**Hand-over note after the customer visit**

The customer builds heavy presses and moves part-built machines between assembly, test and paint. The crane is the bottleneck. He wants a battery-driven, driverless platform that runs in any direction, turns on the spot and lifts its own load. We expect 20 a year across similar works.

**Load**
- 16 t, centre of gravity within 75 mm of the middle of its four feet, both ways. Feet are 80 mm long and 90 mm wide.
- Portal fixtures: the platform drives in lengthwise. Legs 2.9 m apart inside, cross members 950 mm above the floor. The lower part is 800 mm wide, with feet at 912 x 710 mm, standing 380 mm above the floor.
- Crane-set loads: feet at 912 x 1450 mm. Up to 570 mm above the feet they are at most 1.4 m long. A drain spigot, 500 mm across, may hang 200 mm below the feet in the middle.
- Otherwise, nothing on a load is lower than 150 mm above its feet.
- Raise a fixture at least 30 mm clear, within 30 s.

**Vehicle**
- Parking berth 3.5 m long. Mass up to 4.5 t, for the hall crane.
- 25 m/min loaded, on concrete with one corner up to 12 mm out of plane.
- 48 V, like his chargers; 5 h at a mean 2.5 kW.
- Grinding dust and splashes: electrics to IP54.
- People work in the halls: ISO 3691-4.
- If power fails, the crew must be able to lower the load and tow the vehicle.

**Money:** build cost under 80,000 euros.

**Our side:** we are a special-vehicle builder with welding, sheet metal, machining and paint. Foundries, forges, moulders, gear cutters, spring makers, and hydraulics and electronics houses are within reach.

**Design reasoning**

## What 16 t does to one corner

The load is 157 kN, or 39.2 kN a corner. The sprung body adds 6.8 kN. With supports 2280 x 1640 mm apart, the permitted offset and 10 mm of parking error add 4.1 kN across and 3.7 kN along; the latter includes 23 mm by which the feet sit forward of the vehicle's centre. A floor corner 12 mm out of plane moves each support by 3 mm, worth 4.1 kN on the springs chosen below. The worst corner therefore carries about 58 kN.

## A low deck, with the height in the corners

The feet wait 380 mm above the floor. A 300 mm wheel with steering, springs and lift above it cannot fit under that. The fixtures leave height only beside their 800 mm lower part, so everything tall goes into four corner towers, 720 mm square. They stand 920 mm apart across and 1560 mm along, with a cross-shaped deck at 322 mm between them.

| Choice | Taken | Alternative | Why it loses |
|---|---|---|---|
| Lift | whole body rises on one ram per tower | four screw jacks | 4 x 46 kN x 5 mm/s is 0.92 kW; at 30% efficiency that needs 3.1 kW, against a 2.2 kW pump |
| Drive | two steered twin-wheel units on one diagonal, casters on the other | four steered units | eight gearmotors and servo drives instead of four, against the cost aim |
| Casters | sprung | rigid | on an uneven floor, two rigid corners on one diagonal could take the whole load |

## Feet on the deck

Two rails, 110 x 15 mm and 2216 mm long, run across the deck 912 mm apart. Braking at peak torque, 2 x 14.7 kN on 20 t, asks for a friction of 0.15 either way, and for more under a lighter load, which oily steel may not give. So the feet are held on all sides. A 6 mm lip along the rear edge of each rail stops them there, and two T-shaped load stops are welded to its front edge. Their arms stand ahead of the feet. Their stems lie between the places of portal and crane-set feet, and hold the former from outside and the latter from inside. The feet have 10 mm of play each way for parking; one that is further off would come down on a stop or the lip. If a single foot brings the whole 23.5 kN of a 16 t load, 65 mm out on an arm, the arm sees 23.5 kN x 65 mm / 6.67 cm³ = 229 MPa in S355. The stops are 25 mm high, which brings them level with the kerb. Portal feet stand over inner beams of 120 x 120 x 8 tube. The heavier foot bears 55 kN, and bending is 13.0 kNm / 113 cm³ = 115 MPa in S235. Crane-set feet stand over long beams of 150 x 250 x 10. The spigot hangs through a 640 x 590 mm opening.

A 40 mm kerb holds back dropped bolts that roll toward the rear bay; portal feet pass 18 mm above it. A screwed cover, 121 mm high, stands over the middle of each rail, within the 150 mm under the load.

## Steering without a steering motor

Each drive unit has two wheels, 300 x 150 mm, 410 mm apart under a slewing ring. Running them against each other turns it. At rated torque that gives 570 / 0.15 x 0.41 = 1.56 kNm. Scrubbing both treads at a friction of 0.6 needs about 0.6 x 31 kN x 0.15 / 4 x 2 = 1.4 kNm, and rolling at 2% another 0.25. That is just over rated torque and about half of peak, for the few seconds of a turn. The working range is ±135°.

The wheel box rocks ±3.3° on two 50 mm pins, so both treads stay loaded. With 3.4 kN of unsprung weight, each bears 31 kN, or 83% of its 3750 kg. Two 30216 taper bearings in a ring on the box carry this; the gearmotor's hollow shaft gives torque only.

Rolling at 2% resistance takes 20 t x 9.81 x 0.02 x 0.15 / 4 = 147 Nm a wheel, against 570 rated. The hard case is a sideways start with both casters across the way: up to 980 Nm of the 1100 peak, an estimate to be tested. The drives hold their peak for 2 s at most, so the time that the casters take to swing round must be measured too. The casters' four narrow wheels each turn freely to keep that scrub down.

## Springs, ram and guides in one stack

Four springs a corner, of 20 mm wire on a 102 mm mean diameter with 4.5 coils, give 81,500 x 20⁴ / (8 x 102³ x 4.5) = 341 N/mm each. The worst corner sinks 37 mm; buffers begin at 38. Droop is 4 mm against the 3 needed.

A 125 mm ram carries 46 kN at 38 bar. The pump's 15 L/min, split four ways, lifts at 5 mm/s. Control stops the lift above 67 bar on any ram. Two 70 mm hardened shafts take the side load. At peak drive, fully raised, each sees 14.7 kN x 0.657 m / 2 = 4.8 kNm, or 144 MPa. Their bushes stand only 108 mm apart, as the tower has no more height. That raises drag, and the worst ram may need 60 bar.

## Materials and processes at 20 a year

Patterns and dies would not repay themselves at this volume, so cut plate and sawn tube carry the structure. This serves the cost aim.

| Pieces | Material | Process | What it asks of the shape |
|---|---|---|---|
| Beams | S235 tube | sawn, welded | square ends; diaphragms in the 250 mm deep ones |
| Walls, deck, covers | S235, 8 and 12 mm | laser | threads under the rails tapped after welding |
| Cabinets, caps | DC01, 3 mm | laser, bent | corner reliefs closed by weld |
| Head plates | S355, 25 mm | laser, welded, milled | guide seats cut after welding |
| Load stops | S355, 25 mm | laser, welded | one outline for all four |
| Seats, carriers, turntables | S355 | cut, milled | holes for clamping |
| Spindles, pins, posts | 42CrMo4 | turned | pre-hardened bar |
| Sockets, housings, hubs | C45 | turned | flanges or webs for screws |
| Lids, hatches | aluminium 5052-H32 | laser | flat |
| Busbars and links | copper | sawn or laser, tinned | flat |

Gearmotors, slewing rings, casters, cylinders, battery, power pack, controls and safety devices are bought.

## Power to parts that turn and rise

Motor leads pass a slip ring in each slewing ring's bore, so the swivel does not twist them. A rolling loop takes lift and bump. Hoses stay on the body, because the cylinder barrels do. Cables cross the beams through grommets near the neutral axis. The servo drives, controllers and main switchgear sit in closed cabinets behind flat doors on foam gaskets.

## Building and reaching it

The frame is welded, tapped and painted. Scanners, stop buttons and the wired electrical plates go in next. Each corner, from wheels to ram, is built on the floor, lowered into its tower and held by eight M16 on shims. It comes out the same way. Power pack and battery follow, then caps, doors and covers. The ram alone lifts out under the lid, and two jacking threads press out each wheel's bearing ring with its spindle.

## Check against the brief

| Target | Verdict |
|---|---|
| 16 t, off centre | met on wheel ratings, hard stops aside: treads 83%, casters 77%; the springs reach 620 MPa at full bump, to be set against the limit of a wire grade still to be chosen; frame and lift pressure to be tested |
| Fixture and load shapes | met; 60 mm a side between towers, 18 mm over kerb and load stops; parking within 10 mm to be tested |
| Raise 30 mm in 30 s | height met, about 40 mm at the worst corner; full stroke takes 24 s only while the pump stays below 75 bar, to be tested |
| Berth 3.5 m, legs 2.9 m, height 950 mm | met: 3120 mm, 2550 mm over the lifting eyes, 829 mm |
| 4.5 t | about 4.1 t estimated; to be weighed |
| Any direction, on the spot | to be tested, with the sideways start |
| 25 m/min | 31 m/min at motor speed; to be tested loaded |
| Floor 12 mm out | empty: met, 3 mm a corner of 4 available; loaded: the worst corner comes within 1 mm of its buffers, to be tested |
| 48 V, 5 h | met while the battery is new: 14.4 kWh for 12.5; to be exchanged once it holds less than 87% of that; the customer must still say whether his chargers suit a lithium iron phosphate battery and the socket's pilot contact |
| IP54 | to be tested |
| Lower and tow without power | hand valves, and a key with outside 24 V for the brakes; to be tested |
| ISO 3691-4 among people | missed above 0.15 m/s; slower runs to be tested |
| 80,000 euros | not costed; two drive units and cut-plate construction serve it; to be priced before release, with the two further scanners |

The miss comes from scanners that sit high and rise with the body. Under load their plane is about 225 mm up with the lift down, and 345 mm with it raised. Both pass over the standard's 200 mm test piece for a person lying down, so these runs need a closed zone. Two more scanners must be carried out at the corners by the seats, which do not rise, with their plane about 120 mm up: the contact edges reach no higher than 104 mm with the lift down, and no lower than 142 mm with it fully raised. The present two stay, to keep watch while the edges cross that plane. How the arms of the new ones pass the walls, which rise and fall by 120 mm, and keep clear of the swivelling wheels has still to be worked out; the model has only the present two. The contact edges stop a loaded vehicle only from 0.15 m/s; above that it relies on clear scanner fields. A hard sideways stop, at 29.4 kN, uses up the treads' margin of 12 kN a corner at the latest when the common centre of gravity of vehicle and load is 1.4 m above the floor. The brief gives no height, so a limit must be settled with the customer.

design.py (build123d, millimetres) builds the pieces and their assembly, and ends with product, the parts list, where each made piece names the folder of its shop programs. Its other words: bodies: what moves as one, the first standing still; joins: how the copies of a body hold; joints: a tree, each at 0 in the pose drawn; stops: copies that meet at the end of a range; couples: gears, screws, belts and cables; rolls: how it runs on the floor; springs: their two ends; cables: drawn only; order: each copy with the way it comes from, and how far; show: about six seconds of the product at work; along: threaded on before the wire is fixed; carries: the load of its use; yearly: how many are made in a year; spec: the ratings, loads, sizes and flows of such a product; drives: what moves each axis; tools: tool points with their payload; tolerances: datums, sizes and fits that matter, by piece. Part 1 of 6:

FILE: design.py
"""Omnidirectional lifting AGV platform, 16 t: a welded deck slung between four towers, each on a hydraulic ram.

+x is the front. A tower's own coordinates start on the floor under its middle: u toward the nearer end, v toward the nearer side.
A plate is built with its outer face at z = 0, and a part on a wheel's axle with z measured from the middle of the drive unit.
"""

import math

from build123d import *


# ---------------------------------------------------------------- body
LENGTH, WIDTH = 3000, 2360
CLEAR = 60  # lower edge above the floor, empty and with the lift down
BEAM_H, BEAM_WALL, DECK_T = 250, 10, 12
UNDER = CLEAR + BEAM_H
DECK = UNDER + DECK_T
SHOULDER, TOP = 707, 822
HALF, WALL, SKIN = 360, 8, 3  # half a tower's side; plate of the walls; sheet of caps, cabinets and pods
BAY = HALF - WALL
TOWER_X, TOWER_Y = LENGTH / 2 - HALF, WIDTH / 2 - HALF
GAP_X, GAP_Y = TOWER_X - HALF, TOWER_Y - HALF
INSIDE_X, INSIDE_Y = LENGTH / 2 - WALL, WIDTH / 2 - WALL
CORNER, ROUND = 90, 80  # chamfer and pod radius at a tower's outer corner; radius of its corner on the end wall
POD_AT, ROUND_AT = HALF - CORNER, HALF - ROUND
SEAM, BAY_SEAM = 1, 3  # gap round a flush cover, and round one that drops in between two towers
OPENING, OPENING_R = (640, 590), 20
EDGE_BREAK = 0.3  # on the cut edges that a hand meets; it is drawn on the plates and sawn bars that fit neither tumbler nor mill, which are dressed to it by hand

# ---------------------------------------------------------------- frame
CROSS_W, LONG_W, LONG_Y = 100, 150, 725
CROSS_IN, STUB_IN = GAP_X - CROSS_W, GAP_Y - LONG_W
INNER, INNER_WALL, JOIST_X = 120, 8, 430  # square tube round the opening
GUSSET, GUSSET_LAP = 165, 40
DIAPHRAGM_IN, NARROW_T = 8, 25  # a wide diaphragm behind its beam's end; a narrow one is flush, and thick enough for the lifting eye's thread
DIAPHRAGM_PLAY, DIAPHRAGM_CORNER, SEAM_NOTCH = 1.5, 12, (26, 4)  # for EN 10219: 1.5 on the size, inner corners to R20, and the seam on any side
BELLY_W = INSIDE_Y - LONG_Y - LONG_W / 2  # closes the side channels from below
LEDGE, LEDGE_X = (40, 25), (807, 1455)
TRAY_TOP, TRAY_T, FOOT_T = 88, 12, 8  # trays, and the feet of what stands on them
LAP = 260  # lower edge of the tower walls that lap the beams
WAY_D, WAY_Z = 50, CLEAR + BEAM_H / 2  # cable ways at the beams' neutral axis
DIAPHRAGM_Z = WAY_Z + DIAPHRAGM_PLAY  # each is tacked hard against the beam's top, which bears the load
CROSS_WAYS, STUB_WAY_X, STUB_WAYS = (200, 520, 1120), 830, (WAY_Z - 40, WAY_Z + 40)
HEAD_Z, HEAD_T = 675, 25  # plate that takes the ram's thrust, and goes in from above with the whole corner under it
HEAD_TOP = HEAD_Z + HEAD_T
HEAD, HEAD_CORNER, HEAD_NOTCH = (688, 544), 54, (456, 114)  # leads rise through the notch in each long edge
HEAD_LEDGE, HEAD_LEDGE_V, SHIM_T = (60, 100, 40), 162, 2
HEAD_SCREW_U, HEAD_SCREW_V = 318, (-25, 25)  # two to a ledge
RIB_V, RIB_T, RIB_H, SHACKLE_U, SHACKLE_D = 104, 20, 85, 215, 26  # 215 MPa in the ribs at the ram's peak
PILLAR_AT, PILLAR_D = 257, 20
NICHE, CHAMFER_T = 95, 6  # depth of the niche behind the sharp corner; plate across the chamfer
POD_Z = (313, 512, 581, SHOULDER)  # lower pod, the lamp's notch, upper pod
STOP_SEAT, FITTING_DEPTH = 697, 68  # height of the stop button; lamp and button behind the sharp corner
BUTTON_PLATE, BUTTON_SCREWS, BUTTON_NUT_ROOM = (66, 32), [(-26, 0), (26, 0)], 32  # lifts out with the stop button
NICHE_WINDOWS, NICHE_WINDOW = (470, 646), (70, 56)

# ---------------------------------------------------------------- caps, doors and covers
CAP_FOOT, CAP_IN, CAP_OPENING, CAP_NICHE = SHOULDER + 2, 65, 470, 280
SLOPE = math.degrees(math.atan2(TOP - CAP_FOOT, CAP_IN))
CAP_SETBACK = 2 * SKIN * math.tan(math.radians(SLOPE / 2))
CAP_FLAT = HALF - CAP_IN - CAP_SETBACK
CAP_FLANGE = math.hypot(CAP_IN, TOP - CAP_FOOT) - CAP_SETBACK
LID, LID_CORNER = 556, 14
AERIAL_NICHE, AERIAL_NICHE_H, AERIAL_BACK, AERIALS, AERIAL_Z = 96, 108, 296, (-24, 24), 726
DOOR, DOOR_U, DOOR_Z, DOOR_GAP = (551, 334), -57.5, 518, 2
DOOR_T = 6
HINGE_U, HINGE_Z, HINGE, LEAF_T = DOOR_U + (DOOR[0] + DOOR_GAP) / 2, (DOOR_Z - 108, DOOR_Z + 108), 50, 5
HINGE_SCREWS = [(17, -15), (17, 15)]
LOCK_U, LOCK_Z = -288, 500
LOCK_HOLE, LOCK_NUT_T = (22.5, 20.2), 5  # the usual cut-out of a quarter-turn lock, with two flats
HANDLE, HANDLE_PITCH, HANDLE_T = 65, 48, 10  # base of the main switch's handle
GASKET, GASKET_GAP, DOOR_LAP = (12, 9), 6, 14  # foam seal, the gap that it is squeezed to, and the stop frame's lap behind the door
PENDANT_U, PENDANT_Z, KEEPER_Z, PENDANT, PENDANT_PITCH, KEEPER_DROP = 21, 559, 686, 48, 36, 20
KEEPER_MAGNET = 40, 5
CLIP_U, CLIP_Z, CLIP_H = HINGE_U - 40, PENDANT_Z - 27, 12  # holds the pendant socket's lead on the door
PANEL, PANEL_U, PANEL_Z = (550, 278), -46, 509
PANEL_SCREWS = [(a * 262, b * 116) for a in (-1, 1) for b in (-1, 1)]
PANEL_PINS, PANEL_PIN = [(-150, 127), (150, 127)], (10, 30)  # the panel hangs on them once its screws are out
COVER_H, COVER_Z, SIDE_COVER_X, END_COVER_Y = 120, 232, (-505, 0, 505), (-778, 778)
SIDE_COVER = 286, [(a * 74, b * 48) for a in (-1, 1) for b in (-1, 1)] + [(-131, 0), (131, 0)]
END_COVER = 372, [(a * 80, b * 48) for a in (-1, 1) for b in (-1, 1)] + [(-174, 0), (174, 0)]
MIDDLE_COVER = 286, [(a * 101, b * 48) for a in (-1, 1) for b in (-1, 1)]
FRAME_LAP, FRAME_LIP = 10, 24  # tapped frame behind a flush cover
BAY_SCREW_Y = 425
BAY_SCREWS = [(x, y) for x in (LEDGE_X[0], sum(LEDGE_X) / 2, LEDGE_X[1]) for y in (-BAY_SCREW_Y, 0, BAY_SCREW_Y) if y or x in LEDGE_X]
LIFTING_THREAD = 8  # in screw holes of the heavy covers, for eye bolts or handles
HATCH_L, HATCH_EDGE, HATCH_LIP = 360, 11, 22
HATCH_Y = INSIDE_Y - HATCH_L / 2
NARROW_HATCH, NARROW_HATCH_X, WIDE_HATCH, WIDE_HATCH_X = (182, HATCH_L), -268, (384, HATCH_L), 206
FILLER_HATCH, FILLER_HATCH_X = (180, 92), 1197

# ---------------------------------------------------------------- on the deck
RAIL_X, RAIL, RAIL_L, LIP = (-438, 474), (110, 15), 2216, (10, 6)
LOAD_STOP, TONGUE, LOAD_STOP_Y = (40, 470, 25), (37, 260), 540  # as high as the ridge; with the lip, they leave the feet 10 of play each way
RAIL_SCREWS = [137 * k for k in range(-7, 8) if k]
PAD, PAD_X, PAD_Y = (153, 660, 15), -76, 697
PAD_SCREWS = [(a * 38, b * 285) for a in (-1, 1) for b in (-1, 1)]
HAT, HAT_L, HAT_FOOT = (162, 121), 290, 26
HAT_SCREWS = [(a * 97, b * 125) for a in (-1, 1) for b in (-1, 1)]
RIDGE_X, RIDGE_L, RIDGE, RIDGE_FOOT = -694, 904, (126, 60, 40), 23  # foot, crest, height
RIDGE_SCREWS = [(a * 77, 216 * k) for a in (-1, 1) for k in (-2, -1, 1, 2)]
EYE_X, EYE_Z, EYE_PLATE, EYE_T = 714, 275, (122, 90, 55), 5
EYE_THREAD, EYE_HOLE = (24, 40), 25
EYE_SCREW_X, EYE_SCREW_IN = (-40, 40), 36
BUMPER_Z, BUMPER_H, BUMPER_OUT, BUMPER_RAIL = 80, 40, 60, (20, 6, 30, 10)  # rail: neck and its depth, head and its depth
SIDE_BUMPER, END_BUMPER = LENGTH - 2 * CORNER, WIDTH - 2 * CORNER
SIDE_BUMPER_SCREWS, END_BUMPER_SCREWS = [530 * (k - 2.5) for k in range(6)], [500 * (k - 2) for k in range(5)]
BUMPER_LEAD = 35  # the edge's lead leaves this far from its end
BUMPER_HOLES = 8, 10  # for the screws, with room for the long pitch, and for the lead
SCANNER_Z, SCANNER_W, SCANNER_OUT, HOOD_Z = (200, 236, 269), 70, 99, 277
SCANNER_SCREWS, SCANNER_LEAD = [(-22, 218), (22, 218)], (0, 218)
SOUNDER_V, SOUNDER_Z, SOUNDER_SCREWS = -165, 513, [(0, 36), (-12, -34), (12, -34)]
SOUND_HOLE, SOUND_RING = 5, (36, 8)
RESET_AT, CHARGE_AT = (304, 596), (-275, 400)  # v and z on the operator's inner wall

# ---------------------------------------------------------------- operator's panel, in the plane of the cap's slope
FASCIA, FASCIA_X, FASCIA_T = (496, 120), 38, 2
SCREEN, SCREEN_X, SCREEN_CUT = (172, 112), -17, (146, 90)
SCREEN_SCREWS = [(SCREEN_X + a * 80, b * 36) for a in (-1, 1) for b in (-1, 1)]
METER, METER_X, METER_CUT = (76, 84), -158, (52, 68)
METER_SCREWS = [(METER_X + a * 32, 0) for a in (-1, 1)]
BUTTONS, SELECTORS = [(162, 24), (208, 24), (254, 24), (110, -24), (208, -24)], [(110, 24), (254, -24)]
PANEL_HOLE, BUTTON_KEY = 22.3, (3.2, 13)  # IEC 60947-5-1, with its notch for what is turned

# ---------------------------------------------------------------- wheels and drive unit
WHEEL_D, WHEEL_W, TRACK, HUB_D, RIM_BORE, TREAD_EDGE = 300, 150, 410, 260, 230, (7, 12)
AXLE_Z = WHEEL_D / 2
WHEEL_IN, WHEEL_OUT = (TRACK - WHEEL_W) / 2, (TRACK + WHEEL_W) / 2
WEB, PILOT, PILOT_L, WHEEL_PCD = (220, 242), 100, 15, 136
BOX_IN, PLATE = 100, 25
BOX_OUT = BOX_IN + PLATE
BOX_X, BOX_Z, BOX_END_Z, TIE_T = 125, (35, 313), (197, 290), 10
BOX_END_X = 95
TIE_SCREW_X, TIE_LAP = (45, 110), 2.5  # four screws a side; the plate's waist stands out past the box
TIE_SCREWS = [(a * x, b * (BOX_IN + PLATE / 2)) for x in TIE_SCREW_X for a in (-1, 1) for b in (-1, 1)]  # tightened to 50 N m on bare faces, and set with thread lock
GUARD_Z, GUARD_X = BOX_Z[0] - TIE_T, (105, 140)  # foot guards before and behind each tread, which stay at the floor when the body rises
# ISO 355 taper roller bearing 30216, from its data sheet
TAPER_BORE = 80  # bore
TAPER_OD = 140  # outside diameter
TAPER_T = 28.25  # width in all, back to back
TAPER_B = 26  # width of the inner ring
TAPER_CW = 22  # width of the outer ring
TAPER_RI = 2.5  # inner ring: corner radius at the back, smallest
TAPER_RO = 2.0  # outer ring: corner radius at the back, smallest
TAPER_ROLLER = 14.1  # roller diameter, middle
TAPER_N = 21  # rollers
TAPER_ANGLE = 15.996  # outer raceway from the axis
TAPER_LEAN = 14.195  # roller axis from the shaft's axis
TAPER_APEX = -202.961  # height where the cones meet
TAPER_S = 224.28  # from there to the roller's middle
NUT_Z, NUT_D, NUT_THREAD = (110, 123), 98, 75  # DIN 981 KM15
SHOULDER_Z = NUT_Z[1] + TAPER_T, NUT_Z[1] + TAPER_T + 8
SEAL_D, SEAL_Z = 110, (189, 201)  # DIN 3760, 110 x 140 x 12
RING_Z, RING_PILOT, RING_D, RING_FLANGE, RING_FLANGE_T, RING_PCD = 115, 160, 165, 220, 14, 195
JACK_ANGLE, GREASE_ANGLE = 22.5, 67.5  # between the ring's screws
# DIN 71412 A grease nipple M8x1, from its data sheet
NIPPLE_D = 8  # thread, major diameter
NIPPLE_DEEP = 5.5  # length of the thread
NIPPLE_AF = 9  # hexagon, across flats
NIPPLE_BODY = 3  # height of the hexagon
NIPPLE_ANGLE = 0  # the head's lean from the thread's axis
NIPPLE_Z = 3  # height at which the head's axis leaves the thread's
NIPPLE_OUT = 0  # along the head's axis to its foot
NIPPLE_HEAD = 6.5  # diameter of the head's bead, which the coupler grips
NIPPLE_THREAD, GREASE_WAY = (NIPPLE_D, 9), 4  # its tapped hole, and the way behind it
FLANGE_D, FLANGE_Z = 170, 202
STUB_D, STUB_Z, STUB_PLAY = 50, (10, 104), 0.01  # h6, in the gearbox's H7
KEY, KEY_Z, KEY_SEAT, KEYWAY = (14, 9, 80), 56, 5.5, 13.96  # DIN 6885 A, tight in a keyway of P9
ROCKER_Z, PIN_D, PIN_FLANGE, PIN_PCD, ROCKER_BUSH = 245, 50, (90, 10), 72, (60, 76, 1.5)
JOURNAL_D, GREASE_GROOVE = 49.75, (48, 6)  # the bush closes by 0.06 as it is pressed in, which leaves 0.19 of play
LUG_X, LUG_W = BOX_END_X + PLATE + 2, 90
TABLE_Z, TABLE_D, SEAT_DEPTH, TABLE_BORE, SEAT_BORE = 320, 410, 3, 100, 170
TABLE_TOP = TABLE_Z + PLATE
ROCK = round(math.degrees(math.asin((TABLE_Z - ROCKER_Z) / math.hypot(BOX_OUT, BOX_Z[1] - ROCKER_Z)) - math.atan2(BOX_Z[1] - ROCKER_Z, BOX_OUT)), 1)
SLEW_BORE, SLEW_RACE, SLEW_OUT, SLEW_W, SLEW_STEP, SLEW_PCD, SLEW_HOLES = 210, 296, 380, 40, 5, (240, 350), 16
SLEW_Z = TABLE_TOP - SEAT_DEPTH
MODULE, RING_TEETH, PINION_TEETH, BACKLASH = 3, 132, 20, 0.25
MESH = MODULE * (RING_TEETH + PINION_TEETH) / 2
PINION_Z, PINION_HUB = (355, 371, 383), 28  # teeth, then hub
ENCODER_D, ENCODER_NOSE, ENCODER_SHAFT, ENCODER_PCD = 58, (36, 10), (10, 20), 48  # 58 mm clamping flange
ENCODER_POCKET, ENCODER_PAD = (ENCODER_D + 4, PLATE - ENCODER_NOSE[1]), (200, 80)
SLIP_RING, SLIP_FLANGE, SLIP_PCD, TORQUE_ARMS = (130, 160), (150, 12), 130, [(-96, 0), (96, 0)]
SWIVEL, SWITCH_AT, CAM, PEG = 138, 161, (245, 24), (25, 30)  # cam: radius and half angle of the turntable's lobe
PEG_ANGLE = SWIVEL + math.degrees(2 * math.asin(PEG[0] / 2 / MESH))
TRAIL, CASTER_W, CASTER_TRACKS, CASTER_PLATE = 80, 70, (93, 238), (280, 240)  # an inner and an outer pair of narrow wheels, each free on the axle, which scrub little as the fork swings
CASTER_HUB, CASTER_WEB, CASTER_EDGE = 72, 14, (3.5, 6)
CASTER_SCREWS = [(a * 105, b * 90) for a in (-1, 1) for b in (-1, 1)]

# ---------------------------------------------------------------- suspension and lift
SEAT_Z, SEAT, SEAT_CORNER = SLEW_Z + SLEW_STEP + SLEW_W - SEAT_DEPTH, (650, 410), (90, 175)  # its corners pass the head ledges
SEAT_TOP = SEAT_Z + PLATE
POSTS = [(a * 170, b * 138) for a in (-1, 1) for b in (-1, 1)]
# 1.37 kN/mm a corner. Empty, the body floats on 6.9 kN a corner; 16 t takes 29 of the bump, and the buffers begin at 59 kN
SPRING_D, SPRING_WIRE, SPRING_COILS, SPRING_L, SPRING_FREE = 122, 20, 4.5, 181, 186
DROOP, BUMP, BUFFER_H = 4, 38, 12  # a floor that is out of true by 16 moves each corner by 4
SPRING_POCKET, SPRING_Z = (SPRING_D + 3, 27), SEAT_TOP - SEAT_DEPTH
POST_D, POST_COLLAR, POST_THREAD, POST_RELIEF, POST_HOLE = 40, 60, (16, 21), (13, 4), 41
POST_COLLAR_H = SPRING_L - BUMP - BUFFER_H
CARRIER_Z, CARRIER, CARRIER_CORNER, CARRIER_NOTCH = SPRING_Z + SPRING_L - SPRING_POCKET[1], (480, 410, 40), 30, 106
CARRIER_TOP = CARRIER_Z + CARRIER[2]
WASHER_D, WASHER_T, END_THREAD = 65, 8, 36
# 16 t and the body put 46 kN on each ram, 38 bar; off centre, on an uneven floor and with the guides' drag, the worst ram takes 60 bar.
# At the relief valve's 180 bar, less 10 in the flow divider and 4% in the seals, a ram gives 200 kN: any one holds the whole loaded vehicle
STROKE, RAM_BORE, ROD_D, ROD_STUD, BARREL_D, BARREL_Z, RAM_FLANGE = 120, 125, 56, (24, 34), 145, (603, 816), (170, 25)
RAM_SCREWS = [(a * 65, b * 65) for a in (-1, 1) for b in (-1, 1)]
PORT_Z, PORT_D, HOSE_U, HOSE_HOLE = 797, 8, 125, 32
VENT_Z, VENT_U, VENT_D, BREATHER = 618, 50, 5, (10, 8)  # the rod side breathes through the gland, by a sintered filter that is sunk in it
PORT_U, PORT_PAD, PORT_RING, VALVE_FLANGE_T = 80, (36, 70), (14, 2, 1.5), 16  # the holding valve's seat on the barrel; O-ring: bore, cord and the depth of its recess
VALVE_SCREWS = [(a * 10, b * 27) for a in (-1, 1) for b in (-1, 1)]
GUIDES, GUIDE_D, GUIDE_TOP, GUIDE_PLAY = [(-235, 0), (235, 0)], 70, 776, 0.1  # the play is ground off the shaft
GUIDE_BUSH, BUSH_Z, WIPER = (75, 50), (512, 620), (80, 7)
GUIDE_FLANGE, GUIDE_PCD = (170, 20), 140  # eight M12 of grade 10.9, set with thread lock: tight to 12 kN m, twice what full drive gives
SPOT_FACE = GUIDE_FLANGE[0] + 2, 1  # cut with the pilot's bore, after welding
SOCKET_D, SOCKET_H, SOCKET_PILOT, SOCKET_FLOOR = 110, 50, (90, 23), (50, 4)  # holds a guide shaft on the seat
SOCKET_SHRINK = 0.1  # its interference on the shaft; the pilot swells with it, and is turned as much under its seat
HOUSING_Z, HOUSING_D, HOUSING_REST = 503, 100, 120  # its nose and its pilot are of one size
TIE_POST, TIE_POST_AT, TIE_HOLES = (30, 100, 15), (65, 170), (48, 70, 90)  # each end of the leads' loop is tied to one
RUN, SLIP, REGISTER = 0.08, 0.03, 0.2  # play of a plain bearing, of a pilot and of a large register
PRESS, TIGHT, BOND = 0.07, 0.02, 0.04  # interference of a bush or cup and of a k6 seat; bonding coat under a tread
ENCODER_SEAT = ENCODER_NOSE[0] + SLIP
CLAMP_HOLES, WIDE_CLAMP_HOLES = [[(a * 80, b * y) for a in (-1, 1) for b in (-1, 1)] for y in (90, 160)]  # hold a plate on the mill's table

# ---------------------------------------------------------------- electrics and hydraulics
CABINET_U, CABINET_V, CABINET_Z = 224, 275, (343, 693)  # a closed box behind each door
STOP_V = HALF - DOOR_T - GASKET_GAP
COLUMNS, SIDE_COLUMN = (-215, -85, 45), 153  # two large units and the board, each between two cable entries; one small unit
ENTRY, ENTRY_V = (112, 32), 309
RACK_U, RACK_Z, RACK_RAIL = (-275, 195), (368, 658), (20, 8)
RACK_V, RAIL_Z = CABINET_V + 2 * SKIN + RACK_RAIL[1], (RACK_Z[0] + RACK_RAIL[0] / 2, RACK_Z[1] - RACK_RAIL[0] / 2)
RACK_SCREWS = [(u, z) for u in (RACK_U[0] + 15, RACK_U[1] - 15) for z in RAIL_Z]
PAN_DEEP, PAN_ROOM = 55, 5  # the power cabinet's back is set in so far for the switchgear, in a pan that clears its plate
PAN_AT, PAN = (sum(RACK_U) / 2, sum(RACK_Z) / 2), [high - low + 2 * PAN_ROOM for low, high in (RACK_U, RACK_Z)]
UNIT, UNIT_Z = (100, 210, 60), DOOR_Z
UNIT_SCREWS = [(a * 42, b * 97) for a in (-1, 1) for b in (-1, 1)]
CONVERTER, RELAY, GEAR_EAR = (104, 76, 42), (72, 56, 42), 8  # bodies of the small units, and their screws beyond them
PRECHARGE_Z, SIDE_Z = 415, 565
GEAR_W, GEAR_DEEP, SWITCH_H, CONTACTOR_H, FUSE_H = 120, 95, 160, 120, 100  # the switchgear for 300 A
POLE, TERMINAL_FACE, TERMINAL_IN, TERMINAL_DEPTH = 25, 62, 16, 17  # its M10 terminals lie on a step at each end, with a wall between the poles
TOP_ROW, FUSE_Z = 607, 438
SWITCH_Z, CONTACTOR_Z = [TOP_ROW + TERMINAL_IN - h / 2 for h in (SWITCH_H, CONTACTOR_H)]
SWITCH_ROW, CONTACTOR_ROW, FUSE_ROW = [h / 2 - TERMINAL_IN for h in (SWITCH_H, CONTACTOR_H, FUSE_H)]
OUTLETS = [19 * (k - 2.5) for k in range(6)]  # the fuse block's M8 terminals: plus and minus of each drive tower and of the power pack
MAIN, FEED, PHASE, LUG_T = 14, 12, 9, 3  # single cores of 50, 35 and 16 mm2, and the palm of their lugs
SWITCH_SHAFT = 8
BUSBAR, BRIDGE_RISE = (25, 5), 35  # 125 mm2
BUSBAR_PITCH, LINK_PITCH, BRIDGE_PITCH = CONTACTOR_Z - CONTACTOR_ROW - FUSE_Z - FUSE_ROW, COLUMNS[1] - COLUMNS[0] - 2 * POLE, COLUMNS[1] - COLUMNS[0] + 2 * POLE
SHROUD_U, SHROUD_Z, SHROUD_T = (RACK_U[0], -20), (372, 660), 2
SWITCH_COVER_SCREWS = [(0, -35), (0, 35)]
SHROUD_SCREWS = [(COLUMNS[1], SWITCH_Z + y) for x, y in SWITCH_COVER_SCREWS] + [(COLUMNS[0], CONTACTOR_Z), (COLUMNS[0], FUSE_Z)]
BOARD, BOARD_CORNER, BOARD_U, BOARD_Z, STANDOFF = (120, 90, 1.6), 3, COLUMNS[2], 570, 12
BOARD_SCREWS = [(a * 55, b * 40) for a in (-1, 1) for b in (-1, 1)]
BUS_SOCKETS = {"across": -32, "units": 0, "along": 32}  # on the board's lower edge
TOP_SOCKETS = {"stop": -39, "lamp": -23, "valve": -9, "spare": 6, "pressure": 21, "cylinder": 38}
BATTERY_X, BATTERY_W, BATTERY_H = (880, 1425), 540, 215
BATTERY_PLUGS, PLUG_OUT, RUN_Z = (60, -210), 24, WAY_Z - 10  # power and charge plug; height of the runs under the deck
BATTERY_SCREWS = [(x, y) for x in (930, 1375) for y in (-286, 286)]
PACK_X, PACK_Z, MANIFOLD_X = 1165, 198, 930
PIPE_X, PIPE_Y, PIPE_Z = MANIFOLD_X + 23, 54, PACK_Z + 60
HAND_PIPE_Y, HAND_PIPE_Z = 28, PACK_Z + 80  # from the divider's lowering gallery to the pack's hand valve
CARTRIDGE, CARTRIDGE_PITCH, CARTRIDGE_Z = (22, 30), (36, 40), 75  # the divider's screw-in valves: a relief and a flow regulator with its check for each ram
TANK, PACK_FOOT = (270, 170, 225), 178  # 10 L, of which the four rams take 5.9; half the foot's width
PACK_SCREWS = [(PACK_X + a * 35, b * (PACK_FOOT - 18)) for a in (-1, 1) for b in (-1, 1)]
MANIFOLD_SCREWS = [(MANIFOLD_X, -105), (MANIFOLD_X, 105)]

CLEARANCE = {3: 3.4, 4: 4.5, 5: 5.5, 6: 6.6, 8: 9, 10: 11, 12: 13.5, 14: 15.5, 16: 17.5}  # ISO 273
PITCH = {3: 0.5, 4: 0.7, 5: 0.8, 6: 1, 8: 1.25, 10: 1.5, 12: 1.75, 14: 2, 16: 2, 24: 3}
CLINCH = {5: (6.4, 8.7)}  # hole and body of a self-clinching nut
STANDING = (Align.CENTER, Align.CENTER, Align.MIN)
HANGING = (Align.CENTER, Align.CENTER, Align.MAX)


# ================================================================ features that many pieces share
def around(diameter, count, start=0):
    return [polar(diameter / 2, start + 360 * k / count) for k in range(count)]


def polar(radius, angle):
    return radius * math.cos(math.radians(angle)), radius * math.sin(math.radians(angle))


def shifted(points, x=0, y=0):
    return [(a + x, b + y) for a, b in points]


def holes(points, d, z=0, depth=None):
    with Locations(*[(x, y, z) for x, y in points]):
        Hole(d / 2, depth)


def sunk_holes(points, thread, z=0, d=None):
    """Countersinks for ISO 10642 heads."""
    with Locations(*[(x, y, z) for x, y in points]):
        CounterSinkHole((d or CLEARANCE[thread]) / 2, 1.12 * thread, counter_sink_angle=90)


def bores(points, d, *faces):
    """Through, with a lead-in of 1 at each of these faces."""
    with Locations(*[Pos(x, y) * face for x, y in points for face in faces or [Location()]]):
        CounterSinkHole(d / 2, d / 2 + 1, counter_sink_angle=90)


def drilled(places, d, depth):
    with Locations(*places):
        Cylinder(d / 2, depth, align=HANGING, mode=Mode.SUBTRACT)


def block(x, y, z, mode=Mode.ADD):
    with Locations((x[0], y[0], z[0])):
        Box(x[1] - x[0], y[1] - y[0], z[1] - z[0], align=Align.MIN, mode=mode)


def rod(d, z0, z1, mode=Mode.ADD):
    with Locations((0, 0, z0)):
        Cylinder(d / 2, z1 - z0, align=STANDING, mode=mode)


def outline(points, plane=Plane.XY):
    with BuildSketch(plane) as sketch:
        Polygon(*points, align=None)
    return sketch.sketch


def rounded(size, radius, z=0):
    with BuildSketch(Plane.XY.offset(z)) as sketch:
        RectangleRounded(size[0], size[1], radius)
    return sketch.sketch


def clipped(size, corner, z=0):
    with BuildSketch(Plane.XY.offset(z)) as sketch:
        Rectangle(size[0], size[1])
        chamfer(sketch.vertices(), corner)
    return sketch.sketch


def half_section(profile):
    """The section of a turned piece from its (diameter, z) corners."""
    return outline([(d / 2, z) for d, z in profile], Plane.XZ)


def bent(points, t, plane=Plane.XZ):
    """The section of a sheet whose middle runs through the points, bent to an inside radius of one thickness."""
    ways = [(Vector(*b) - Vector(*a)).normalized() for a, b in zip(points, points[1:])]
    pairs = list(zip([ways[0], *ways], [*ways, ways[-1]]))
    mitres = [Vector(-(a + b).Y, (a + b).X) * (t / 2 / (1 + a.dot(b))) for a, b in pairs]
    sides = {s: [Vector(*p) + m * s for p, m in zip(points, mitres)] for s in (1, -1)}
    with BuildSketch(plane) as sketch:
        Polygon(*sides[-1], *sides[1][::-1], align=None)
        for s, side in sides.items():
            for corner, (a, b) in list(zip(side, pairs))[1:-1]:
                fillet(sketch.vertices().sort_by_distance(corner)[0], t if a.cross(b).Z * s > 0 else 2 * t)
    return sketch.sketch


def break_cuts(sheet, t, size, where=lambda middle: True):
    """Chamfers both edges of a sheet's cut faces; size 0 leaves the piece as the laser cuts it."""
    through = lambda edge: edge.geom_type == GeomType.LINE and math.isclose(edge.length, t, abs_tol=0.001)
    cuts = [face for face in sheet.faces() if any(map(through, face.edges())) and where(face.center())]
    if size:
        chamfer([edge for face in cuts for edge in face.edges() if not through(edge) and not edge.is_closed], size)


def break_ends(bar, axis):
    """Chamfers the sawn ends, inside and out."""
    faces = bar.faces().sort_by(axis)
    chamfer(faces[0].edges() + faces[-1].edges(), EDGE_BREAK)


def beyond_fold(edge, angle, t):
    """The outer face of a flange that is folded down at a plane's x axis."""
    return edge * Pos(0, 0, -2 * t) * Rot(-angle, 0, 0) * Pos(0, 0, 2 * t)


def flange(edge, span, angle, corners, t, broken=0):
    face = Plane(beyond_fold(edge, angle, t))
    with BuildPart() as part:
        extrude(outline(corners, face), t, dir=-face.z_dir)
        break_cuts(part, t, broken, lambda middle: face.to_local_coords(middle).Y > broken)
        with BuildSketch(Plane(edge * Rot(90, 0, 0))) as fold:
            Polygon((span[0], 0), (span[1], 0), (span[1], -t), (span[0], -t), align=None)
            if broken:
                chamfer(fold.vertices(), broken - 0.1)  # a little lighter round the bend
        revolve(axis=Axis.X.located(edge * Pos(0, 0, -2 * t)).reverse(), revolution_arc=angle)
    return part.part


def tube(w, h, wall, plane=Plane.YZ):
    """The section of a hollow beam, EN 10219."""
    with BuildSketch(plane) as sketch:
        RectangleRounded(w, h, 2 * wall)
        RectangleRounded(w - 2 * wall, h - 2 * wall, wall, mode=Mode.SUBTRACT)
    return sketch.sketch


def gear(teeth, z, thinned=0):
    """Involute teeth, 20 degrees, the first on +x."""
    pitch, angle = MODULE * teeth / 2, math.radians(20)
    base, root, tip = pitch * math.cos(angle), pitch - 1.25 * MODULE, pitch + MODULE
    involute = lambda r: math.tan(a := math.acos(min(base / r, 1))) - a
    half = lambda r: math.degrees((math.pi * MODULE / 2 - thinned) / (2 * pitch) + involute(pitch) - involute(r))
    low = max(base, root)
    radii = low, (low + tip) / 2, tip
    with BuildLine() as tooth:
        for side in (-1, 1):
            ThreePointArc(*[polar(r, side * half(r)) for r in radii])
            if low > root:
                Line(polar(root, side * half(low)), polar(low, side * half(low)))
        Line(polar(tip, -half(tip)), polar(tip, half(tip)))
        Line(polar(root, half(low)), polar(root, 360 / teeth - half(low)))
    return Pos(0, 0, z) * Face(Wire([edge for k in range(teeth) for edge in (Rot(0, 0, 360 * k / teeth) * tooth.line).edges()]))


def frame(origin, x, z):
    return Plane(origin, x_dir=x, z_dir=z).location


def each(frames, *places):
    return [f * p for f in frames for p in places]


def at(points, z=0, turn=Location()):
    return [Pos(x, y, z) * turn for x, y in points]


DOWN = (0, 0, -1)
FLIP = Rot(180, 0, 0)
HALF_TURNS = [Location(), Rot(0, 0, 180)]


# ================================================================ welded frame
def make_cross_beam():
    with BuildPart() as beam:
        extrude(tube(CROSS_W, BEAM_H, BEAM_WALL), INSIDE_Y, both=True)
        break_ends(beam, Axis.X)
        drilled([frame((s * y, CROSS_W / 2, 0), (1, 0, 0), (0, 1, 0)) for y in CROSS_WAYS for s in (-1, 1)], WAY_D, CROSS_W)
    return beam.part


def make_long_beam():
    with BuildPart() as beam:
        extrude(tube(LONG_W, BEAM_H, BEAM_WALL), CROSS_IN, both=True)
        break_ends(beam, Axis.X)
    return beam.part


def stub_beam(side):
    with BuildPart() as beam:
        extrude(tube(LONG_W, BEAM_H, BEAM_WALL), INSIDE_X - GAP_X)
        break_ends(beam, Axis.X)
        drilled([frame((STUB_WAY_X - GAP_X, LONG_W / 2, z - WAY_Z), (1, 0, 0), (0, 1, 0)) for z in STUB_WAYS], WAY_D, LONG_W)
        drilled([(x - GAP_X, side * (y - GAP_Y + LONG_W / 2), BEAM_H / 2) for x, y in BAY_SCREWS if y > 0], 6, BEAM_WALL + 1)
    return beam.part


def make_left_stub_beam():
    return stub_beam(1)


def make_right_stub_beam():
    return stub_beam(-1)


def make_inner_beam():
    with BuildPart() as beam:
        extrude(tube(INNER, INNER, INNER_WALL), CROSS_IN, both=True)
        break_ends(beam, Axis.X)
    return beam.part


def make_joist():
    with BuildPart() as beam:
        extrude(tube(INNER, INNER, INNER_WALL), OPENING[1] / 2, both=True)
        break_ends(beam, Axis.X)
    return beam.part


def make_ledge():
    with BuildPart() as bar:
        Box(2 * STUB_IN, *LEDGE, align=HANGING)
        drilled([(0, 0, 0)], 6, 14)
    return bar.part


def make_gusset():
    lap = GUSSET_LAP
    with BuildPart() as plate:
        extrude(outline([(-lap, -lap), (GUSSET, -lap), (GUSSET, 0), (0, GUSSET), (-lap, GUSSET)]), WALL, dir=DOWN)
    return plate.part


def diaphragm_outline(beam_w):
    w, h = [size - 2 * (BEAM_WALL + DIAPHRAGM_PLAY) for size in (beam_w, BEAM_H)]
    with BuildSketch() as sketch:
        add(clipped((w, h), DIAPHRAGM_CORNER))
        for places, turn in (([(0, -h / 2), (0, h / 2)], 0), ([(-w / 2, 0), (w / 2, 0)], 90)):  # the notches also vent the beam
            with Locations(*places):
                RectangleRounded(SEAM_NOTCH[0], 2 * SEAM_NOTCH[1], 3, rotation=turn, mode=Mode.SUBTRACT)
    return sketch.sketch


def make_wide_diaphragm():
    with BuildPart() as plate:
        extrude(diaphragm_outline(LONG_W), -BEAM_WALL)
    return plate.part


def make_narrow_diaphragm():
    """Welded round its rim in the cross beam's mouth, and dressed flush. The eye's hole is drilled and tapped through the wall's clearance hole once the frame is welded."""
    with BuildPart() as plate:
        extrude(diaphragm_outline(CROSS_W), NARROW_T / 2, both=True)
        holes([(GAP_X - CROSS_W / 2 - EYE_X, EYE_Z - DIAPHRAGM_Z)], EYE_THREAD[0])
    return plate.part


def make_belly_plate(broken=EDGE_BREAK):
    with BuildPart() as plate:
        Box(2 * CROSS_IN, BELLY_W, WALL, align=HANGING)
        holes([(-CROSS_IN / 2, 0), (CROSS_IN / 2, 0)], 20)  # drains
        if broken:
            chamfer(plate.edges().filter_by(GeomType.CIRCLE), broken)
    return plate.part


def tray(*patterns):
    with BuildPart() as plate:
        block((0, INSIDE_X - GAP_X), (-STUB_IN, STUB_IN), (-TRAY_T, 0))
        for points, thread in patterns:
            holes(shifted(points, -GAP_X), thread)
    return plate.part


def make_battery_tray():
    return tray((BATTERY_SCREWS, 10))


def make_pump_tray():
    return tray((PACK_SCREWS + MANIFOLD_SCREWS, 10))


def hatch_screws(size):
    x, y = size[0] / 2 - HATCH_EDGE, size[1] / 2 - HATCH_EDGE
    return [(a * x, b * y) for a in (-1, 0, 1) for b in (-1, 0, 1) if a * b or (a and y > 150) or (b and x > 150)]


def make_deck_plate(broken=EDGE_BREAK):
    """One half of the deck; the other is the same plate turned over."""
    hatches = (NARROW_HATCH, NARROW_HATCH_X), (WIDE_HATCH, WIDE_HATCH_X)
    with BuildPart() as plate:
        with BuildSketch():
            Rectangle(2 * GAP_X, INSIDE_Y, align=(Align.CENTER, Align.MIN))
            RectangleRounded(*OPENING, OPENING_R, mode=Mode.SUBTRACT)
            for size, x in hatches:
                with Locations((x, HATCH_Y)):
                    RectangleRounded(size[0] - 2 * HATCH_LIP, size[1] - 2 * HATCH_LIP, 15, mode=Mode.SUBTRACT)
        extrude(amount=DECK_T / 2, both=True)
        break_cuts(plate, DECK_T, broken, lambda middle: 1 < middle.Y < INSIDE_Y - 1)  # all but its two welded seams
        holes([(x, y) for x in RAIL_X for y in RAIL_SCREWS if y > 0] + shifted(PAD_SCREWS, PAD_X, PAD_Y), 8)
        holes([(x + a, b) for x in RAIL_X for a, b in HAT_SCREWS if b > 0], 6)
        holes([(s * EYE_X + x, WIDTH / 2 - EYE_SCREW_IN) for s in (-1, 1) for x in EYE_SCREW_X], 6)
        holes([p for size, x in hatches for p in shifted(hatch_screws(size), x, HATCH_Y)] + [(RIDGE_X + x, y) for x, y in RIDGE_SCREWS if y > 0], 4)
    return plate.part


def make_side_wall(broken=EDGE_BREAK):
    """The skirt of a long side with the outer faces of its two towers; y is the height above the floor."""
    end = LENGTH / 2 - CORNER
    with BuildPart() as wall:
        with BuildSketch():
            Polygon((-end, CLEAR), (end, CLEAR), (end, SHOULDER), (GAP_X, SHOULDER), (GAP_X, DECK), (-GAP_X, DECK), (-GAP_X, SHOULDER), (-end, SHOULDER), align=None)
            with Locations(*[(s * (TOWER_X + DOOR_U), DOOR_Z) for s in (-1, 1)]):
                Rectangle(DOOR[0] + 2 * DOOR_GAP, DOOR[1] + 2 * DOOR_GAP, mode=Mode.SUBTRACT)
            with Locations(*[(x, COVER_Z) for x in SIDE_COVER_X]):
                RectangleRounded(SIDE_COVER[0] + 2 * SEAM, COVER_H + 2 * SEAM, 4 + SEAM, mode=Mode.SUBTRACT)
            with Locations((-EYE_X, DECK), (EYE_X, DECK)):  # room for the eye plates' bends
                Rectangle(EYE_PLATE[0] + 2, 2 * EYE_T, mode=Mode.SUBTRACT)
        extrude(amount=-WALL)
        break_cuts(wall, WALL, broken)
        holes([(-EYE_X, EYE_Z), (EYE_X, EYE_Z)], EYE_HOLE)
        holes([(BUMPER_LEAD - end, BUMPER_Z)], 10)
        holes([(x, BUMPER_Z) for x in SIDE_BUMPER_SCREWS], 6)
        holes([(s * (TOWER_X + HINGE_U + x), z + y) for s in (-1, 1) for z in HINGE_Z for x, y in HINGE_SCREWS], 5)
    return wall.part


def make_end_wall(broken=EDGE_BREAK):
    end, start = WIDTH / 2 - CORNER, GAP_Y + ROUND
    with BuildPart() as wall:
        with BuildSketch():
            Polygon((-end, CLEAR), (end, CLEAR), (end, SHOULDER), (start, SHOULDER), (start, DECK), (-start, DECK), (-start, SHOULDER), (-end, SHOULDER), align=None)
            for y, cover in ((END_COVER_Y[0], END_COVER), (0, MIDDLE_COVER), (END_COVER_Y[1], END_COVER)):
                with Locations((y, COVER_Z)):
                    RectangleRounded(cover[0] + 2 * SEAM, COVER_H + 2 * SEAM, 4 + SEAM, mode=Mode.SUBTRACT)
        extrude(amount=-WALL)
        break_cuts(wall, WALL, broken)
        holes([(end - BUMPER_LEAD, BUMPER_Z)], 10)
        holes([(y, BUMPER_Z) for y in END_BUMPER_SCREWS], 6)
        sunk_holes(shifted(SOUNDER_SCREWS, TOWER_Y + SOUNDER_V, SOUNDER_Z), 4)
        with Locations(*shifted([(0, 0), *around(*SOUND_RING)], TOWER_Y + SOUNDER_V, SOUNDER_Z)):
            CounterSinkHole(SOUND_HOLE / 2, SOUND_HOLE / 2 + EDGE_BREAK, counter_sink_angle=90)
    return wall.part


def inner_wall(broken, *fittings):
    with BuildPart() as wall:
        block((-(HALF + BAY) / 2, (HALF + BAY) / 2), (LAP, SHOULDER), (-WALL, 0))
        break_cuts(wall, WALL, broken)
        for (v, z), d in fittings:
            holes([(-v - WALL / 2, z)], d)
    return wall.part


def make_inner_wall(broken=EDGE_BREAK):
    return inner_wall(broken)


def make_operator_wall(broken=EDGE_BREAK):
    return inner_wall(broken, (RESET_AT, PANEL_HOLE), (CHARGE_AT, 32.5))


def make_right_tower_shell(broken=EDGE_BREAK):
    """The wall toward the end bay, rolled round to meet the end wall."""
    with BuildPart() as shell:
        with BuildSketch(Plane.XZ.offset(HALF)):
            Polygon((-BAY, LAP), (ROUND_AT - 20, LAP), (ROUND_AT - 20, DECK), (ROUND_AT, DECK), (ROUND_AT, SHOULDER), (-BAY, SHOULDER), align=None)
            with Locations((PANEL_U, PANEL_Z)):
                RectangleRounded(PANEL[0] + 2 * SEAM, PANEL[1] + 2 * SEAM, 4 + SEAM, mode=Mode.SUBTRACT)
        extrude(amount=-WALL)
        revolve(shell.faces().sort_by(Axis.X)[-1], Axis((ROUND_AT, -ROUND_AT, 0), (0, 0, 1)), 90)
        break_cuts(shell, WALL, broken)
    return shell.part


def make_left_tower_shell(broken=EDGE_BREAK):
    return mirror(make_right_tower_shell(broken), Plane.YZ)


def backing_frame(w, h, screws, pins=()):
    with BuildPart() as plate:
        with BuildSketch():
            RectangleRounded(w + 2 * FRAME_LAP, h + 2 * FRAME_LAP, 8)
            RectangleRounded(w - 2 * FRAME_LIP, h - 2 * FRAME_LIP, 8, mode=Mode.SUBTRACT)
        extrude(amount=-WALL)
        holes(screws, 6)
        if pins:
            holes(pins, CLEARANCE[PANEL_PIN[0]])
    return plate.part


def make_side_cover_frame():
    return backing_frame(SIDE_COVER[0], COVER_H, SIDE_COVER[1])


def make_end_cover_frame():
    return backing_frame(END_COVER[0], COVER_H, END_COVER[1])


def make_middle_cover_frame():
    return backing_frame(MIDDLE_COVER[0], COVER_H, MIDDLE_COVER[1])


def make_panel_frame():
    return backing_frame(*PANEL, PANEL_SCREWS, PANEL_PINS)


FLARE = SKIN + 1.7  # past their bends the flanges of a box widen, and close its corners


def cabinet(window=False):
    """Back, roof, floor and one side of the box behind a door, seam-welded to the tower's walls and up its corners, which fills their reliefs; y is the height above the floor."""
    (low, high), end, leg = (CABINET_Z[0] + 2 * SKIN, CABINET_Z[1] - 2 * SKIN), CABINET_U - 2 * SKIN, BAY - CABINET_V - 2 * SKIN
    half = (high - low) / 2 - 2
    with BuildPart() as box:
        extrude(outline([(-BAY, low), (end - 2, low), (end, low + 2), (end, high - 2), (end - 2, high), (-BAY, high)]), SKIN, dir=DOWN)
        for s, edge in ((1, Pos(0, high)), (-1, Pos(0, low) * HALF_TURNS[1])):
            corners = [(-BAY, 0), (end - 2, 0), (end - 2 + FLARE, FLARE), (end - 2 + FLARE, leg), (-BAY, leg)]
            add(flange(edge, sorted((-s * BAY, s * (end - 2))), 90, [(s * x, y) for x, y in corners], SKIN))
        side = [(half, 0), (half + FLARE, FLARE), (half + FLARE, leg)]
        add(flange(Pos(end, DOOR_Z) * Rot(0, 0, -90), (-half, half), 90, side + [(-x, y) for x, y in side[::-1]], SKIN))
        with BuildSketch(Plane.XZ):
            with Locations(*[(u, CABINET_V - ENTRY_V) for u in COLUMNS]):
                RectangleRounded(*ENTRY, 8)
        extrude(amount=-CABINET_Z[1], mode=Mode.SUBTRACT)
        if window:
            extrude(Pos(*PAN_AT) * rounded(PAN, SKIN), -SKIN, mode=Mode.SUBTRACT)
    return box.part


def make_right_cabinet():
    return cabinet()


def make_power_cabinet():
    return cabinet(window=True)


def make_left_cabinet():
    return mirror(cabinet(), Plane.YZ)


def make_cabinet_pan():
    """Seam-welded over the power cabinet's window, and up its four corners, which fills their reliefs."""
    w, h, leg = PAN[0] / 2 - SKIN, PAN[1] / 2 - SKIN, PAN_DEEP - 2 * SKIN
    with BuildPart() as pan:
        extrude(clipped((2 * w, 2 * h), 2), -SKIN)
        for k, (half, out) in enumerate(((w - 2, h), (h - 2, w)) * 2):
            side = [(half, 0), (half + FLARE, FLARE), (half + FLARE, leg)]
            add(flange(Rot(0, 0, 90 * k) * Pos(0, out), (-half, half), 90, side + [(-x, y) for x, y in side[::-1]], SKIN))
    return pan.part


def make_door_stop():
    """Carries the door's gasket, and the lock's tongue turns in behind it."""
    with BuildPart() as stop:
        block((-BAY, CABINET_U - SKIN), (CABINET_Z[0] + SKIN, CABINET_Z[1] - SKIN), (-SKIN / 2, SKIN / 2))
        extrude(Pos(DOOR_U, DOOR_Z) * rounded([size - 2 * DOOR_LAP for size in DOOR], 4), SKIN, both=True, mode=Mode.SUBTRACT)
    return stop.part


def make_cabinet_rail():
    with BuildPart() as rail:
        block(RACK_U, (-RACK_RAIL[0] / 2, RACK_RAIL[0] / 2), (-RACK_RAIL[1] / 2, RACK_RAIL[1] / 2))
        holes([(u, 0) for u, z in RACK_SCREWS[::2]], 6)
    return rail.part


def corner_plate(scanner):
    half = (CORNER - WALL) / math.sqrt(2)
    with BuildPart() as plate:
        block((-half, half), (CLEAR, POD_Z[0]), (-CHAMFER_T, 0))
        if scanner:
            holes(SCANNER_SCREWS, CLEARANCE[5])
            holes([SCANNER_LEAD], 16)
    return plate.part


def make_corner_plate():
    return corner_plate(False)


def make_scanner_plate():
    return corner_plate(True)


def make_niche_plate():
    """The back of the corner's niche; its point rises into the cap."""
    half, point = NICHE - WALL * math.sqrt(2), TOP - SKIN - 4
    under_cap = lambda z: NICHE - math.sqrt(2) * ((z - CAP_FOOT) / math.tan(math.radians(SLOPE)) + SKIN + 1)
    side = [(half, POD_Z[0]), (half, CAP_FOOT + 7), (under_cap(point - 8), point - 8), (under_cap(point - 8), point)]
    with BuildPart() as plate:
        with BuildSketch():
            Polygon(*side, *[(-x, z) for x, z in side[::-1]], align=None)
            with Locations(*[(0, z) for z in NICHE_WINDOWS]):
                RectangleRounded(*NICHE_WINDOW, 10, mode=Mode.SUBTRACT)
        extrude(amount=-WALL)
    return plate.part


def pod_skin(height):
    with BuildPart() as skin:
        revolve(outline([(CORNER - SKIN, 0), (CORNER, 0), (CORNER, height), (CORNER - SKIN, height)], Plane.XZ), Axis.Z, 90)
    return skin.part


def make_lower_pod_skin():
    return pod_skin(POD_Z[1] - POD_Z[0])


def make_upper_pod_skin():
    return pod_skin(POD_Z[3] - POD_Z[2])


FITTING = CORNER - FITTING_DEPTH / math.sqrt(2)  # lamp and stop button, from the pod's axis

def shelf_outline():
    r, wall = CORNER - SKIN, CORNER - WALL
    back = 2 * CORNER - NICHE * math.sqrt(2) - wall
    with BuildSketch() as sketch:
        with BuildLine():
            Polyline((0, r), (0, wall), (back, wall), (wall, back), (wall, 0), (r, 0))
            CenterArc((0, 0), r, 0, 90)
        make_face()
    return sketch.sketch


def make_pod_floor():
    with BuildPart() as plate:
        extrude(shelf_outline(), SKIN, dir=DOWN)
    return plate.part


def make_pod_shelf():
    """The lamp screws into it from outside."""
    with BuildPart() as plate:
        extrude(shelf_outline(), WALL, dir=DOWN)
        holes([(FITTING, FITTING)], 22)
    return plate.part


ON_SHELF = Pos(FITTING, FITTING) * Rot(0, 0, -45)


def make_stop_shelf():
    with BuildPart() as plate:
        extrude(shelf_outline(), WALL, dir=DOWN)
        with Locations(ON_SHELF):
            Hole(BUTTON_NUT_ROOM / 2)
            holes(BUTTON_SCREWS, 4)
    return plate.part


def make_button_plate():
    """The stop button's nut is tightened on the bench; the notch of IEC 60947-5-1 keeps the button from turning."""
    with BuildPart() as plate:
        extrude(rounded(BUTTON_PLATE, 6), -SKIN)
        Hole(PANEL_HOLE / 2)
        block((0, BUTTON_KEY[1]), (-BUTTON_KEY[0] / 2, BUTTON_KEY[0] / 2), (-SKIN, 0), Mode.SUBTRACT)
        sunk_holes(BUTTON_SCREWS, 4)
    return plate.part


def make_head_ledge():
    """Its screws stand on x = 0; they are marked through from the head plate."""
    with BuildPart() as ledge:
        block((BAY - HEAD_SCREW_U - HEAD_LEDGE[0], BAY - HEAD_SCREW_U), (-HEAD_LEDGE[1] / 2, HEAD_LEDGE[1] / 2), (-HEAD_LEDGE[2], 0))
        holes([(0, v) for v in HEAD_SCREW_V], 16)
    return ledge.part


def make_head_shim():
    """Picked from 1 to 3 thick, so that the head plate lies level on all four ledges."""
    with BuildPart() as shim:
        extrude(rounded((HEAD[0] - 2 * HEAD_SCREW_U, HEAD_LEDGE[1]), 3), -SHIM_T)
        holes([(0, v) for v in HEAD_SCREW_V], CLEARANCE[16])
    return shim.part


GUIDE_SCREWS = [p for u, v in GUIDES for p in shifted(around(GUIDE_PCD, 8, 22.5), u, v)]
HEAD_SCREWS = [(a * HEAD_SCREW_U, b * HEAD_LEDGE_V + v) for a in (-1, 1) for b in (-1, 1) for v in HEAD_SCREW_V]


def make_head_plate():
    with BuildPart() as plate:
        extrude(clipped(HEAD, HEAD_CORNER), -HEAD_T)
        with BuildSketch():
            with Locations((0, -HEAD[1] / 2), (0, HEAD[1] / 2)):
                RectangleRounded(*HEAD_NOTCH, 12)
        extrude(amount=-HEAD_T, mode=Mode.SUBTRACT)
        holes([(0, 0)], BARREL_D + 2)
        drilled([Pos(x, y, -HEAD_T) * FLIP for x, y in GUIDES], *SPOT_FACE)
        bores(GUIDES, HOUSING_D, Pos(0, 0, SPOT_FACE[1] - HEAD_T) * FLIP)
        holes([(-HOSE_U, 0), (HOSE_U, 0)], HOSE_HOLE)
        holes(RAM_SCREWS, 16)
        holes(GUIDE_SCREWS, 12)
        holes(HEAD_SCREWS, CLEARANCE[16])
        holes(WIDE_CLAMP_HOLES, CLEARANCE[8])
    return plate.part


def make_head_rib():
    foot = HEAD[0] / 2 - 12
    crest = foot - RIB_H
    with BuildPart() as rib:
        extrude(outline([(-foot, 0), (foot, 0), (foot, 12), (crest, RIB_H), (-crest, RIB_H), (-foot, 12)]), RIB_T / 2, both=True)
        holes([(s * SHACKLE_U, RIB_H - SHACKLE_D - 6) for s in (-1, 1)], SHACKLE_D)  # the corner is hoisted by these
    return rib.part


def make_pillar():
    with BuildPart() as pillar:
        Cylinder(PILLAR_D / 2, TOP - SKIN - HEAD_TOP, align=HANGING)
        drilled([(0, 0, 0)], 8, 18)
    return pillar.part


def make_ridge(broken=EDGE_BREAK):
    (foot, crest, height), t = RIDGE, SKIN / 2
    side = [(crest / 2, height - t), (foot / 2, t), (foot / 2 + RIDGE_FOOT, t)]
    with BuildPart() as ridge:
        extrude(bent([(-x, z) for x, z in side[::-1]] + side, SKIN), RIDGE_L / 2, both=True)
        break_cuts(ridge, SKIN, broken)
        sunk_holes(RIDGE_SCREWS, 4, SKIN)
    return ridge.part


# ================================================================ caps, doors and covers
LID_SCREWS = [(a * PILLAR_AT, b * PILLAR_AT) for a in (-1, 1) for b in (-1, 1)]
CAP_EDGES = [Rot(0, 0, 90 * k) * Pos(0, CAP_FLAT) for k in range(4)]  # outer side, inner wall, end bay, end wall
FASCIA_PLANE = beyond_fold(CAP_EDGES[0], SLOPE, SKIN) * Pos(0, CAP_FLANGE / 2 - 1) * Rot(0, 0, 180)


def operator_cutouts():
    with BuildSketch() as sketch:
        with Locations((SCREEN_X, 0)):
            RectangleRounded(*SCREEN_CUT, 3)
        with Locations((METER_X, 0)):
            RectangleRounded(*METER_CUT, 3)
        with Locations(*BUTTONS, *SELECTORS):
            Circle(PANEL_HOLE / 2)
        with Locations(*SELECTORS):
            Rectangle(*BUTTON_KEY, align=(Align.CENTER, Align.MIN))
        with Locations(*SCREEN_SCREWS, *METER_SCREWS):
            Circle(CLEARANCE[4] / 2)
    return sketch.sketch


def cap(operator, broken):
    """A rim with four sloping flanges; the two mitres are welded and dressed."""
    a, s = CAP_FLAT, CAP_FLANGE
    mitre = a - 2, a + SKIN * math.sin(math.radians(SLOPE)) + s * math.cos(math.radians(SLOPE)) - 0.3  # half widths at the bend and at the foot
    niche, cone = (CAP_NICHE, POD_AT), (ROUND_AT, ROUND_AT)
    with BuildPart() as part:
        with BuildSketch():
            with BuildLine():
                Polyline((a, -ROUND_AT), (a, CAP_NICHE), (CAP_NICHE, a), (-mitre[0], a), (-a, mitre[0]), (-a, -mitre[0]), (-mitre[0], -a), (ROUND_AT, -a))
                CenterArc((ROUND_AT, -ROUND_AT), a - ROUND_AT, -90, 90)
            make_face()
            RectangleRounded(CAP_OPENING, CAP_OPENING, 30, mode=Mode.SUBTRACT)
        extrude(amount=SKIN, dir=DOWN)
        break_cuts(part, SKIN, broken, lambda middle: max(abs(middle.X), abs(middle.Y)) < PILLAR_AT or min(middle.X, middle.Y) > CAP_NICHE)  # the opening, and over the stop button
        holes(LID_SCREWS, CLEARANCE[8])
        for edge, (left, right) in zip(CAP_EDGES, ((mitre, niche), (mitre, mitre), (cone, mitre), (niche, cone))):
            sides = [[(top, 0), (top + 3.5, 3), (foot, s)] if (top, foot) == mitre else [(top, 0), (foot, s)] for top, foot in (left, right)]
            add(flange(edge, (-left[0], right[0]), SLOPE, sides[1] + [(-x, y) for x, y in sides[0][::-1]], SKIN, broken))
        if operator:
            extrude(FASCIA_PLANE * operator_cutouts(), SKIN, both=True, mode=Mode.SUBTRACT)
            with Locations(beyond_fold(CAP_EDGES[1], SLOPE, SKIN) * Pos(0, s)):
                Box(AERIAL_NICHE, 2 * AERIAL_NICHE_H, 2 * SKIN + 1, mode=Mode.SUBTRACT)
            break_cuts(part, SKIN, broken, lambda middle: middle.X < -a and abs(middle.Y) < AERIAL_NICHE)
    return part.part


def make_right_cap(broken=EDGE_BREAK):
    return cap(False, broken)
